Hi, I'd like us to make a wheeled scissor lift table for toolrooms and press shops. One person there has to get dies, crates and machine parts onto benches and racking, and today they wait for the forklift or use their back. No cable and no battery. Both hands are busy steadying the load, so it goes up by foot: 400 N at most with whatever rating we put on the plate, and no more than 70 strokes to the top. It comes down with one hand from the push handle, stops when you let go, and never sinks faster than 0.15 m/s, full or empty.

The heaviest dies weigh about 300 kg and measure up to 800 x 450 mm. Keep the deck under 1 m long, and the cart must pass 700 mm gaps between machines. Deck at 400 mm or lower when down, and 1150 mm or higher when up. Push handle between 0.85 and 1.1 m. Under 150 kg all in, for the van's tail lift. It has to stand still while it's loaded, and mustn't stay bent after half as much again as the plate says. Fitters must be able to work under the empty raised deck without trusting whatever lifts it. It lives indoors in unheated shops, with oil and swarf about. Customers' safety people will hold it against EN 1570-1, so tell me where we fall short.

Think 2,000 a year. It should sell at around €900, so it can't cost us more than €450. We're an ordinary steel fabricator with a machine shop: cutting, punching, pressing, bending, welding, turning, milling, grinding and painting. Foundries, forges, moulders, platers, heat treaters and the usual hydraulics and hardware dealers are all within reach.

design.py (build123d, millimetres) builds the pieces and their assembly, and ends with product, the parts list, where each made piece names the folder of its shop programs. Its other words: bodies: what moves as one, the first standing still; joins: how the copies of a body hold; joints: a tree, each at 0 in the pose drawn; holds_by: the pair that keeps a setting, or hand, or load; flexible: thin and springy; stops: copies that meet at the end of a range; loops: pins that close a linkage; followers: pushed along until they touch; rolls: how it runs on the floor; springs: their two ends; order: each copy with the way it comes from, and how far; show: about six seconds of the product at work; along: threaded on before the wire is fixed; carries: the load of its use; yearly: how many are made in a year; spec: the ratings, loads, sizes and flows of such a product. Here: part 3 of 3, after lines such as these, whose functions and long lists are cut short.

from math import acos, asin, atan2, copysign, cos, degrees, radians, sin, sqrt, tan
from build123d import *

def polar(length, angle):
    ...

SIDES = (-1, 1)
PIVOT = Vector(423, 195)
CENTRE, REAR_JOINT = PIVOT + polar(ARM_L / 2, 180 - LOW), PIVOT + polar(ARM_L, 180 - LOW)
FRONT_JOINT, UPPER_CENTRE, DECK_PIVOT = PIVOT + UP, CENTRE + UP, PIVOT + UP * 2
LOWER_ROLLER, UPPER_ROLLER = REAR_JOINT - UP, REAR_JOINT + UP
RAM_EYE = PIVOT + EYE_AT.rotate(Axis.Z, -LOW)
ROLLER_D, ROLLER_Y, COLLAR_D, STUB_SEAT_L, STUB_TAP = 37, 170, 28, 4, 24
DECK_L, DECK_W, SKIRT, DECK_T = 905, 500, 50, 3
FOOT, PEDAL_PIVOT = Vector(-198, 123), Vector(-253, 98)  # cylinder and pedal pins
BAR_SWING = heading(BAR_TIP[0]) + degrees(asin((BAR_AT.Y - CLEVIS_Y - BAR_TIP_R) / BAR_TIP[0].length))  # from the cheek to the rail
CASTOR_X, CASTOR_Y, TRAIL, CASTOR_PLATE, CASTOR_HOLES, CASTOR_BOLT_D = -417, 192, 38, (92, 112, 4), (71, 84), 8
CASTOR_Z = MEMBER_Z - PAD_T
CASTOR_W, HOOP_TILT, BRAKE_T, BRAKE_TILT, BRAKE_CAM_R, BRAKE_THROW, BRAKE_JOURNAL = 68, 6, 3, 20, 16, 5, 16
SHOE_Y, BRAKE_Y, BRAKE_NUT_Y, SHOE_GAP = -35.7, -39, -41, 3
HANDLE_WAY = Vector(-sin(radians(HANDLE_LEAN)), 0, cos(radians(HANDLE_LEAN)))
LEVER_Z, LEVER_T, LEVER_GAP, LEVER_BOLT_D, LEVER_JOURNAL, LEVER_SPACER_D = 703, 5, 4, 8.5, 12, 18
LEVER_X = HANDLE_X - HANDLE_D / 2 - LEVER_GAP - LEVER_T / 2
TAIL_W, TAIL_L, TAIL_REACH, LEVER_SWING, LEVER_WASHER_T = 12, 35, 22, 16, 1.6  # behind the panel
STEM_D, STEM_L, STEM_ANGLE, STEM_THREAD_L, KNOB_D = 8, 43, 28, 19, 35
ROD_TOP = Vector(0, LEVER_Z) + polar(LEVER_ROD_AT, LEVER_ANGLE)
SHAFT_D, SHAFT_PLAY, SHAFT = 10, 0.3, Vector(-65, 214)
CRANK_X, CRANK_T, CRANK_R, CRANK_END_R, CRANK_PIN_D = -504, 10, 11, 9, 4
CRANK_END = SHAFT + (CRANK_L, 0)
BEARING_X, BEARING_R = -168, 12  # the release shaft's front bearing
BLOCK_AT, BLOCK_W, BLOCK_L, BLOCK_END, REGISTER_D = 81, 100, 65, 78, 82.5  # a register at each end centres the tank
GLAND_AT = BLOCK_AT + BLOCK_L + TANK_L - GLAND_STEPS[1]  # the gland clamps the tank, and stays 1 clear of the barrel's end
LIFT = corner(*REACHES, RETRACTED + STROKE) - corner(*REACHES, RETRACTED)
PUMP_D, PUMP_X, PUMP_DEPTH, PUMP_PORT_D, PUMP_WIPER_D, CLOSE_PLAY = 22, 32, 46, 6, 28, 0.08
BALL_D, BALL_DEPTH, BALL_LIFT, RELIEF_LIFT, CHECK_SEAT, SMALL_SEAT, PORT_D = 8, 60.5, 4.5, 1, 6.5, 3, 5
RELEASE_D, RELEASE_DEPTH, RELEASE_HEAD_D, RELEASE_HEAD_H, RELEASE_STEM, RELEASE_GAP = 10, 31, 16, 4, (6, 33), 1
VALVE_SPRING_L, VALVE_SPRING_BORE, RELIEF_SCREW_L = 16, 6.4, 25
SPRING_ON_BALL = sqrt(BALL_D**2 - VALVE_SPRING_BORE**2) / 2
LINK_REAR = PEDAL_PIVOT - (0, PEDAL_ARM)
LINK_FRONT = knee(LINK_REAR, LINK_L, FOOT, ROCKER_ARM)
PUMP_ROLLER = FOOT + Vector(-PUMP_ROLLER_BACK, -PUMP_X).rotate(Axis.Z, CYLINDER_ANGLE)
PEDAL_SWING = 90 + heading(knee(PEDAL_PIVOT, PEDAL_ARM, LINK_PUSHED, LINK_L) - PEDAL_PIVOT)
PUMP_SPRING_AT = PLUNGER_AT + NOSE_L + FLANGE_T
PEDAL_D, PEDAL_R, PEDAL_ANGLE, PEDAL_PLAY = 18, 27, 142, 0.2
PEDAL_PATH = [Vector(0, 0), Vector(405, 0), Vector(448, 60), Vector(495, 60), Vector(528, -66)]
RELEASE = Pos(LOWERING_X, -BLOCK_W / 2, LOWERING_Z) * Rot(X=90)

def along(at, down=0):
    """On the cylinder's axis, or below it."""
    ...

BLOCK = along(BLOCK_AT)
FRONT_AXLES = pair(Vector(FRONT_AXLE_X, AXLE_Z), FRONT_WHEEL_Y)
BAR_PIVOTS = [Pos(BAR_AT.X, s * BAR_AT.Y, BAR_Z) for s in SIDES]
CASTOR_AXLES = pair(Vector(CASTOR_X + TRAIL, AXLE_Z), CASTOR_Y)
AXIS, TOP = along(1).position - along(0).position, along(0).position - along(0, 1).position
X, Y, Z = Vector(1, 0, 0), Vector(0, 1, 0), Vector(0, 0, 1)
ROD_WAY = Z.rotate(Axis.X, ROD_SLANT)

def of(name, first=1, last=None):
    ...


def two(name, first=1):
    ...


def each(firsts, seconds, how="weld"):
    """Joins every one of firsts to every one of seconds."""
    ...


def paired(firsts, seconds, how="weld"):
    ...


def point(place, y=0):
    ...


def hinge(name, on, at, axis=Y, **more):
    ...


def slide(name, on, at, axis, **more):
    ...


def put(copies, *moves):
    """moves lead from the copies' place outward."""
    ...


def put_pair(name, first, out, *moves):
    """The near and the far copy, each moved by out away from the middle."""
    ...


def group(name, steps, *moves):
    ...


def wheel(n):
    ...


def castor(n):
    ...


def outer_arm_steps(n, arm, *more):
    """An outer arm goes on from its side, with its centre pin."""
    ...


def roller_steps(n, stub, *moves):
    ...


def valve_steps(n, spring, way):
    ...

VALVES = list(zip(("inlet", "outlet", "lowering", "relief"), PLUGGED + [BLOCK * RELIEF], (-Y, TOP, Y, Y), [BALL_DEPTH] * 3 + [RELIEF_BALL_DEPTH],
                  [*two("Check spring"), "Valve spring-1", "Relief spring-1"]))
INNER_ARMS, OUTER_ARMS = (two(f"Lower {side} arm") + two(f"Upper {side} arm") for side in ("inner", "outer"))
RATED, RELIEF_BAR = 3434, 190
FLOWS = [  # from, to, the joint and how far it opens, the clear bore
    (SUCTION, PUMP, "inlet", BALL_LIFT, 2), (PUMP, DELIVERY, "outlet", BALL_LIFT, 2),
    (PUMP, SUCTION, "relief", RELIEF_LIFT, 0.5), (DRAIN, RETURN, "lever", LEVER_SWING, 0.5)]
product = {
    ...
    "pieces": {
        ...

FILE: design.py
        "Seal washer": {"bought": "copper sealing washer DIN 7603, 12 x 16 x 1.5", "finish": "copper", "material": "copper"},
        **{name: {"bought": "ORING " + size, "material": "rubber NBR"} for name, size in (  # 90 Shore A; squeezed 14 to 21%
            ("Tank seal", "77x3.5"), ("Rod seal", "39.5x3"), ("Barrel seal", "51x2.5"), ("Pin seal", "6.7x1.8"))},
        **{name: {"bought": size} for name, size in (
            ("Front axle", "ISO4017 M12x80"), ("Castor axle", "ISO4017 M12x90"), ("Axle nut", "ISO7040 M12"), ("Castor bolt", "ISO4017 M8x16"),
            ("Washer", "ISO7089 M12"), ("Relief nut", "DIN1587 M12"), ("Handle bolt", "ISO4017 M12x30"), ("Panel screw", "TAPPING 4.8x13"),
            ("Lever bolt", "ISO7380 M8x50"), ("Lever washer", "ISO7089 M8"), ("Lever nut", "ISO7040 M8"), ("Rod nut", "ISO7040 M5"),
            ("Socket bolt", "ISO4017 M6x35"), ("Socket nut", "ISO7040 M6"), ("Ball", "BALL 8"), ("Relief screw", "ISO4026 M12x25"),
            ("E-clip", "DIN6799 6"), ("Stub bolt", "ISO4017 M12x30"), ("Bar bolt", "ISO4017 M12x90"), ("Bar nut", "ISO7040 M12"),
            ("Wave washer", "DIN137 M12"))},
    },
    "bodies": {  # pins, shafts and their clips are free to turn; each is listed with one of the pieces that it joins
        "base": two("Rail"),

        "lift": [*two("Lower inner arm"), "Joint tube-1", *two("Centre boss"), "Torque tube-1", *two("Ram lug"), *two("Main bush"),
                 *two("Main bush", 5), *two("Plain bush"), "Pivot pin-2", "Circlip-9"],
        "lower outer": [*two("Lower outer arm"), *two("Doubler"), *two("Centre pin"), *two("Main shim"), *two("Main circlip"),
                        "Stage shaft-2", *two("Main shim", 7), *of("Washer", 3, 6), *two("Dome nut", 3),
                        *two("Lower stub"), *two("Stub bolt"), *two("Circlip")],
        "upper outer": [*two("Upper outer arm"), *two("Centre pin", 3), *of("Main shim", 3, 6), *two("Main circlip", 3),
                        "Stage shaft-1", *two("Washer"), *two("Dome nut"), *two("Arm pin"), *two("Shim", 3), *two("Circlip", 5)],
        "upper inner": [*two("Upper inner arm"), "Inner tube-1", "Joint tube-2", *two("Centre boss", 3), *two("Main bush", 3), *two("Main bush", 7),
                        *two("Upper stub"), *two("Stub bolt", 3), *two("Washer", 7), *two("Circlip", 3)],
        "deck": ["Deck-1", *two("Track"), *two("Rib"), *two("Deck lug")],
        **{f"roller {n}": [f"Roller-{n}", f"Bush-{n}"] for n in range(1, 5)},
        **{f"safety bar {n}": of("Safety bar", n) for n in (1, 2)},
        "cylinder": ["Valve block-1", *two("Ear"), "Barrel-1", "Barrel seal-1", "Tank-1", *two("Tank seal"), "Filler boss-1", "Filler plug-1",
                     "Gland-1", "Rod seal-1", "Rod guide-1", "Wiper-1", "Strainer-1", "Flow valve-1", "Port screw-1", *of("Valve plug", 1, 3),
                     *of("Seal washer", 1, 4), "Relief screw-1", "Relief nut-1", "Plunger seal-1", "Plunger wiper-1", "Pump spring-1",
                     *two("Check spring"), *two("Valve spring"), "Relief spring-1"],
        "ram": ["Ram-1", *two("Plain bush", 3), "Piston-1", "Piston seal-1", "Guide ring-1"],
        "plunger": ["Plunger-1"],
        **{valve[0]: of("Ball", n) for n, valve in enumerate(VALVES, 1)},
        "release pin": ["Release pin-1", "Pin seal-1"],
        "pedal": ["Pedal rod-1", "Grip-1", "Socket-1", "Socket bolt-1", "Socket nut-1", *two("Pedal plate"), "Hub-1", *two("Plain bush", 5),
                  "Clevis pin-1", "Split pin-1"],
        "link": ["Link-1"],
        "rocker": [*two("Rocker plate"), "Hub-2", *two("Plain bush", 7), *two("Clevis pin", 2), *two("Split pin", 2)],
        "pump roller": ["Pump roller-1"],
        "lever": ["Lever-1", "Lever stem-1", "Knob-1"],
        "pull rod": ["Pull rod-1", "Rod nut-1", "Trunnion-1", "E-clip-1"],
        "release shaft": ["Release shaft-1", "Crank-1", "Crank pin-1", *two("Short split pin")],
        **{f"wheel {n}": wheel(n)[:2] for n in range(1, 5)},
        **{f"swivel {n}": [f"Castor fork-{n}", f"Castor axle-{n}", f"Axle nut-{n + 2}", f"Wheel sleeve-{n + 2}"] for n in (1, 2)},
        **{f"brake {n}": of("Brake pedal", n) for n in (1, 2)},
        **{f"shoe {n}": of("Brake shoe", n) for n in (1, 2)},
    },
    # The welds are MIG fillets: oil-tight all round at the filler boss, stitched where they are long
    # Barrel, gland, piston, flow valve, strainer, stub bolts and knob are screwed on with threadlocker, which is not listed
    "joins": [
        *each(two("Rail"), ["Rear member-1", "Front member-1"]), *paired(two("Guard"), two("Rail")),
        *each(two("Guard") + two("Cheek"), ["Cross beam-1"]), *each(two("Cheek") + two("Handle bracket") + two("Castor pad"), ["Rear member-1"]),
        *each(of("Base lug", 1, 4) + of("Fork leg", 1, 4), ["Front member-1"]), ["Shaft bracket-1", "Cheek-1", "weld"],
        *each(two("Fork leg"), ["Toe guard-1"]), *each(two("Fork leg", 3), ["Toe guard-2"]),
        *each(two("Lower inner arm"), ["Joint tube-1", "Torque tube-1"]), *each(two("Ram lug"), ["Torque tube-1"]),
        *each(two("Upper inner arm"), ["Joint tube-2", "Inner tube-1"]), *paired(of("Centre boss", 1, 4), INNER_ARMS),
        *paired(two("Doubler"), OUTER_ARMS), *paired(of("Centre pin", 1, 4), OUTER_ARMS),
        *each(two("Track") + two("Rib") + two("Deck lug"), ["Deck-1"]), *each(two("Rib"), two("Track")),
        *each(two("Handle foot") + ["Stay-1"], ["Handle hoop-1"]), ["Lever stem-1", "Lever-1", "weld"],
        *each(two("Pedal plate"), ["Hub-1", "Socket-1"]), *each(two("Rocker plate"), ["Hub-2"]),
        *each(two("Ear"), ["Valve block-1"]), ["Filler boss-1", "Tank-1", "weld"],
        # Bushes, wipers and spring pin are sold oversize, and drawn as they sit
        *paired(of("Main bush", 1, 8), INNER_ARMS * 2, "press"), *paired(of("Bush", 1, 4), of("Roller", 1, 4), "press"),
        *paired(of("Plain bush", 1, 8), two("Lower inner arm") + ["Ram-1"] * 2 + ["Hub-1"] * 2 + ["Hub-2"] * 2, "press"),
        ["Plunger wiper-1", "Valve block-1", "press"],
        *paired(["Wiper-1", "Crank pin-1", "Grip-1", "Tube cap-1"], ["Gland-1", "Crank-1", "Pedal rod-1", "Stay-1"], "press"),
        ["E-clip-1", "Trunnion-1", "snap"], *paired(of("Main circlip", 1, 4), of("Centre pin", 1, 4), "snap"),
        *paired(of("Circlip", 1, 9), [*two("Lower stub"), *two("Upper stub"), *two("Arm pin"), "Foot pin-1", *two("Pivot pin")], "snap"),
    ],
    "joints": [
        hinge("lift", "base", point(PIVOT), range=[0, LIFT], holds_by="load"),
        hinge("lower outer", "lift", point(CENTRE)),
        hinge("upper outer", "lift", point(REAR_JOINT)),
        hinge("upper inner", "upper outer", point(UPPER_CENTRE)),
        hinge("deck", "upper outer", point(DECK_PIVOT)),
        *[hinge(f"roller {n}", "lower outer", point(LOWER_ROLLER, s * ROLLER_Y)) for n, s in enumerate(SIDES, 1)],
        *[hinge(f"roller {n}", "upper inner", point(UPPER_ROLLER, s * ROLLER_Y)) for n, s in enumerate(SIDES, 3)],
        *[hinge(f"safety bar {n}", "base", BAR_PIVOTS[n - 1].position, Z * s, range=[0, BAR_SWING], after={"lift": LIFT},
                holds_by=[f"Wave washer-{n}", f"Safety bar-{n}"]) for n, s in enumerate(SIDES, 1)],
        hinge("cylinder", "base", point(FOOT)),
        slide("ram", "cylinder", along(GLAND_AT).position, AXIS),
        hinge("pedal", "base", point(PEDAL_PIVOT), -Y, range=[0, PEDAL_SWING]),
        hinge("link", "pedal", point(LINK_REAR)),
        hinge("rocker", "base", point(FOOT), -Y),
        hinge("pump roller", "rocker", point(PUMP_ROLLER)),
        slide("plunger", "cylinder", along(BLOCK_AT, PUMP_X).position, AXIS, range=[-3.3, 16]),  # draws back as the cylinder swings up
        hinge("lever", "base", [LEVER_X, 0, LEVER_Z], -X, range=[0, LEVER_SWING], holds_by="hand"),
        hinge("pull rod", "lever", [LEVER_X, ROD_TOP.X, ROD_TOP.Y], X),
        hinge("release shaft", "base", [BEARING_X, SHAFT.X, SHAFT.Y], X),
        slide("release pin", "cylinder", (BLOCK * RELEASE).position, Y, range=[0, RELEASE_GAP + BALL_LIFT]),
        # Oil lifts the inlet, outlet and relief balls only as far as the flow needs, which is less than their ranges
        *[slide(name, "cylinder", (mouth * Pos(Z=-depth)).position, way, range=[0, RELIEF_LIFT if name == "relief" else BALL_LIFT],
                **({} if name == "lowering" else {"holds_by": "load"})) for name, mouth, way, depth, _ in VALVES],
        *[hinge(f"swivel {n}", "base", [CASTOR_X, s * CASTOR_Y, CASTOR_Z - 11], Z) for n, s in enumerate(SIDES, 1)],
        *[hinge(f"wheel {n}", "base", axle.position) for n, axle in enumerate(FRONT_AXLES, 1)],
        *[hinge(f"wheel {n + 2}", f"swivel {n}", axle.position) for n, axle in enumerate(CASTOR_AXLES, 1)],
        *[hinge(f"brake {n}", f"swivel {n}", axle.position + Y * BRAKE_Y, range=[0, 2 * BRAKE_TILT],
                holds_by=[f"Brake pedal-{n}", f"Castor fork-{n}"]) for n, axle in enumerate(CASTOR_AXLES, 1)],
        *[slide(f"shoe {n}", f"swivel {n}", axle.position + Y * SHOE_Y, -Z, range=[0, 4]) for n, axle in enumerate(CASTOR_AXLES, 1)],
    ],
    "loops": [
        {"between": ["upper inner", "lower outer"], "at": point(FRONT_JOINT), "axis": Y},
        {"between": ["base", "roller 1"], "type": "slot", "along": X, "at": point(LOWER_ROLLER, -ROLLER_Y), "axis": Y},
        {"between": ["deck", "roller 3"], "type": "slot", "along": X, "at": point(UPPER_ROLLER, -ROLLER_Y), "axis": Y},
        {"between": ["ram", "lift"], "at": point(RAM_EYE), "axis": Y},
        {"between": ["link", "rocker"], "at": point(LINK_FRONT), "axis": Y},
        {"between": ["pull rod", "release shaft"], "at": [CRANK_X, CRANK_END.X, CRANK_END.Y], "axis": X},
    ],
    "followers": [
        {"joint": "plunger", "between": ["Plunger-1", "Pump roller-1"], "toward": -1},
        {"joint": "release pin", "between": ["Release pin-1", "Release shaft-1"], "toward": -1},
        {"joint": "lowering", "between": ["Ball-3", "Release pin-1"], "toward": -1},
        *[{"joint": f"shoe {n}", "between": [f"Brake shoe-{n}", f"Brake pedal-{n}"], "toward": -1} for n in (1, 2)],
    ],
    "stops": [
        {"joint": "lift", "at": 0, "between": ["Inner tube-1", "Cheek-1"]},
        {"joint": "lift", "at": LIFT, "between": ["Piston-1", "Gland-1"]},
        *[{"joint": f"safety bar {n}", "at": end, "between": [f"Safety bar-{n}", f"{stop}-{n}"]}
          for n in (1, 2) for end, stop in ((0, "Cheek"), (BAR_SWING, "Rail"))],
        {"joint": "pedal", "at": 0, "between": ["Socket-1", "Rear member-1"]},
        {"joint": "pedal", "at": PEDAL_SWING, "between": ["Rocker plate-1", "Cross beam-1"]},
        {"joint": "lever", "at": 0, "between": ["Lever-1", "Stay-1"]},
        {"joint": "lever", "at": LEVER_SWING, "between": ["Lever-1", "Stay-1"]},
    ],
    "springs": [
        {"copy": "Pump spring-1", "from": ["cylinder", along(BLOCK_AT, PUMP_X).position], "to": ["plunger", along(PUMP_SPRING_AT, PUMP_X).position]},
        {"copy": "Valve spring-2", "from": ["cylinder", (BLOCK * RELEASE * Pos(Z=-RELEASE_DEPTH)).position],
         "to": ["release pin", (BLOCK * RELEASE * Pos(Z=VALVE_SPRING_L - RELEASE_DEPTH)).position]},
        *[{"copy": spring, "from": ["cylinder", (mouth * Pos(Z=SPRING_ON_BALL + VALVE_SPRING_L - depth)).position],
           "to": [name, (mouth * Pos(Z=SPRING_ON_BALL - depth)).position]} for name, mouth, _, depth, spring in VALVES],
    ],
    "rolls": {"along": X, "wheels": [[f"wheel {n}", f"Tyre-{n}"] for n in range(1, 5)]},
    # Each weldment is machined, washed and coated before the next piece goes on, and bare pivots are greased.
    # The hydraulic unit has its seats coined, and is filled, set and leak-tested on the bench. Last, the trunnion is set
    "order": [
        # Base, welded
        put(["Rear member-1", "Front member-1"]), put(two("Rail"), Z * 80), put(two("Base lug"), Z * 80),
        put(two("Base lug", 3), Z * 80), put(two("Guard"), -Z * 80),
        *group("cradle", [put(["Cross beam-1"]), *put_pair("Cheek", 1, 200), put(["Shaft bracket-1"], -Y * 200)], -Z * 160),
        put(two("Handle bracket"), -X * 40), put(two("Castor pad") + of("Fork leg", 1, 4), -Z * 80), put(two("Toe guard"), X * 40),
        # Wheels and castors
        put(wheel(1), -Z * 130), put(wheel(2), -Z * 130), *put_pair("Front axle", 1, 110), *put_pair("Axle nut", 1, -30, -Z * 60),
        *[step for n in (1, 2) for step in group(f"castor {n}", [
            put(castor(n)), put(wheel(n + 2), -Z * 130), put(of("Castor axle", n), Y * 120), put(of("Axle nut", n + 2), -Y * 40)], -Z * 180)],
        put(of("Castor lock washer", 1, 8), -Z * 14), put(of("Castor bolt", 1, 8), -Z * 18),
        # Safety bars and release shaft
        put(two("Washer", 11), Z * 60), put(two("Safety bar"), -X * 70, Z * 150), put(two("Bar bolt"), -Z * 100),
        put(two("Wave washer"), Z * 60), put(two("Bar nut"), Z * 60),
        put(["Release shaft-1"], X * 360, Z * 120), put(two("Short split pin"), -Y * 35, Z * 60),
        put(["Crank-1"], -X * 40), put(["Crank pin-1"], Z * 40),
        # Scissors, built aside and lowered between the rails; the lower rollers are slid along the rails to their arms
        *group("scissors", [
            put(["Torque tube-1", "Joint tube-1"]), *put_pair("Ram lug", 1, 140), *put_pair("Lower inner arm", 1, 30),
            put(two("Centre boss"), Z * 60), *put_pair("Plain bush", 1, 30), *put_pair("Main bush", 1, 60), *put_pair("Main bush", 5, 60),
            *group("upper frame", [put(["Inner tube-1", "Joint tube-2"]), *put_pair("Upper inner arm", 1, 30), put(two("Centre boss", 3), Z * 60),
                                   *put_pair("Main bush", 3, 60), *put_pair("Main bush", 7, 60)], Z * 150),
            put(two("Stage shaft"), -Y * 360), *put_pair("Main shim", 5, 40), *put_pair("Main shim", 7, 40),
            *[step for n, arm in enumerate(OUTER_ARMS, 1) for step in outer_arm_steps(n, arm, *of("Doubler", n) * (n < 3))],
            *[step for n in (1, 3) for step in put_pair("Main circlip", n, -20, X * 60, Z * 150)],
            *[step for name in ("Washer", "Dome nut") for n in (1, 3) for step in put_pair(name, n, 40)]], Z * 250),
        put(two("Shim"), (Z - X) * 170), put(["Base shaft-1"], -Y * 440), put(two("Long split pin"), (Z - X) * 170),
        *[step for n, s in enumerate(SIDES, 1) for step in (
            *roller_steps(n, f"Lower stub-{n}", Y * s * (STUB_SEAT_L + 0.3), -X * 70, Y * -s * 60, Z * 170),
            *roller_steps(n + 2, f"Upper stub-{n}", Y * s * 40))],
        # Hydraulic unit, rocker and pedal lever
        *group("hydraulic unit", [
            put(["Valve block-1"]), put(two("Ear"), -AXIS * 40), put(["Barrel seal-1", "Tank seal-1", "Strainer-1"], AXIS * 40),
            put(["Barrel-1"], AXIS * 40), *group("tank", [put(["Tank-1"]), put(["Filler boss-1"], TOP * 30)], AXIS * 260),
            *group("ram", [
                put(["Ram-1"]), *put_pair("Plain bush", 3, 30),
                *group("gland", [put(["Gland-1"]), put(["Tank seal-2", "Rod seal-1"], -AXIS * 50), put(["Rod guide-1"], AXIS * 30),
                                 put(["Wiper-1"], AXIS * 20)], -AXIS * 250),
                *group("piston", [put(["Piston-1"]), put(["Piston seal-1"], -AXIS * 30), put(["Guide ring-1"], AXIS * 40)], -AXIS * 40)], AXIS * 280),
            put(["Flow valve-1"], TOP * 90), put(["Port screw-1"], TOP * 40),
            *[step for n, (_, _, way, _, spring) in enumerate(VALVES[:3], 1) for step in valve_steps(n, [spring], way)],
            *[put([copy], Y * 90) for copy in ("Ball-4", "Relief spring-1", "Relief screw-1", "Seal washer-4", "Relief nut-1")],
            *group("release pin", [put(["Release pin-1"]), put(["Pin seal-1", "Valve spring-2"], Y * 50)], -Y * 60),
            put(["Plunger seal-1"], -AXIS * 140), put(["Plunger wiper-1"], -AXIS * 140),
            *group("plunger", [put(["Plunger-1"]), put(["Pump spring-1"], AXIS * 100)], -AXIS * 140),
            put(["Filler plug-1"], TOP * 30)], -X * 8 - Z * 20, -Z * 350),
        put(two("Shim", 5), -Z * 100),

        *group("pedal lever", [
            put(["Hub-1"]), *put_pair("Pedal plate", 1, 40), put(["Socket-1"], Vector(point(polar(70, PEDAL_ANGLE)))), *put_pair("Plain bush", 5, 30),
            *group("rocker", [put(["Hub-2"]), *put_pair("Rocker plate", 1, 40), *put_pair("Plain bush", 7, 30),
                              put(["Pump roller-1"], X * 40), put(["Clevis pin-3"], Y * 50), put(["Split pin-3"], X * 50)], X * 80),
            put(["Link-1"], -Z * 50), put(["Clevis pin-1"], -Y * 60), put(["Clevis pin-2"], Y * 60), put(two("Split pin"), Z * 80)], -Z * 200),
        put(["Pivot pin-1"], Y * 300), put(["Circlip-8"], -Y * 300),
        put(["Foot pin-1"], Y * 110, -Z * 100), put(["Circlip-7"], -Y * 20, -Z * 100),
        put(["Pivot pin-2"], Y * 80, Z * 100), put(["Circlip-9"], -Y * 20, Z * 100),
        # Deck
        *group("deck", [put(["Deck-1"]), put(two("Track"), -Z * 80), put(two("Rib") + two("Deck lug"), -Z * 80)], X * 60, Z * 80),
        put(two("Shim", 3), -X * 95, -Z * 350), *put_pair("Arm pin", 1, -45, -X * 95, -Z * 350), *put_pair("Circlip", 5, 45, -Z * 50, X * 80),
        # Handle, lever and pedal
        *group("handle", [
            put(["Handle hoop-1"]), put(two("Handle foot"), -Z * 40), put(["Stay-1"], -HANDLE_WAY * 30, -X * 150), put(["Tube cap-1"], -Z * 40),
            put(["Panel-1"], X * 40), put(of("Panel screw", 1, 4), X * 30), put(["Lever bolt-1"], X * 60), put(["Lever bush-1"], -X * 120)], Z * 200),
        *[put(copies, -Z * 40, -X * 60) for copies in (two("Washer", 9), two("Handle lock washer"), two("Handle bolt"))],
        *group("pull rod", [put(["Pull rod-1"]), put(["Trunnion-1"], -ROD_WAY * 40)], -X * 150), put(["E-clip-1"], Z * 40),
        *group("lever", [put(["Lever-1"]), put(["Lever stem-1"], -X * 30), put(["Knob-1"], Vector(point(polar(40, 180 - STEM_ANGLE))))], -X * 120),
        put(["Lever washer-1"], -X * 120), put(["Lever nut-1", "Rod nut-1"], -X * 120),
        *group("pedal rod", [put(["Pedal rod-1"]), put(["Grip-1"], (PEDAL_PATH[-1] - PEDAL_PATH[-2]).rotate(Axis.Y, -PEDAL_ANGLE))],
               Vector(point(polar(150, PEDAL_ANGLE)))),
        put(["Socket bolt-1"], -Y * 40, -Z * 120), put(["Socket nut-1"], Y * 20, -Z * 120),
    ],
    "show": [
        {"move": {"roll": 200}, "seconds": 0.8},
        {"move": {"brake 1": 2 * BRAKE_TILT, "brake 2": 2 * BRAKE_TILT}, "seconds": 0.3},
        *[{"move": move, "seconds": 0.45} for n in range(1, 5) for move in ({"pedal": PEDAL_SWING, "lift": LIFT * n / 4}, {"pedal": 0})],
        {"move": {"lever": LEVER_SWING}, "seconds": 0.3},
        {"move": {"lift": 0}, "seconds": 1.5},
        {"move": {"lever": 0}, "seconds": 0.2},
    ],
    "carries": [{"on": ["Deck-1"], "newtons": RATED}],  # spread evenly; raised and loaded it tips at 8 to 9 degrees, so it is wheeled lowered
    "spec": {
        "size": [None, DECK_W, 975],
        "grams": 131000,
        "loads": [{"on": "Deck-1", "newtons": RATED}, {"joint": "pedal", "newtons": 750}, {"in": "Barrel-1", "bar": RELIEF_BAR}],
        "work": [{"drive": "pedal", "by": "foot", "out": "plunger", "travel": 15.9, "newtons": 6800},
                 {"drive": "lever", "by": "hand", "out": "release pin", "travel": 5, "newtons": 135}],
        "flows": [{"of": "oil", "bar": RELIEF_BAR, "in": source, "out": sink, "open": {joint: wide}, "shut": {joint: 0}, "bore": bore}
                  for source, sink, joint, wide, bore in FLOWS],
    },
}
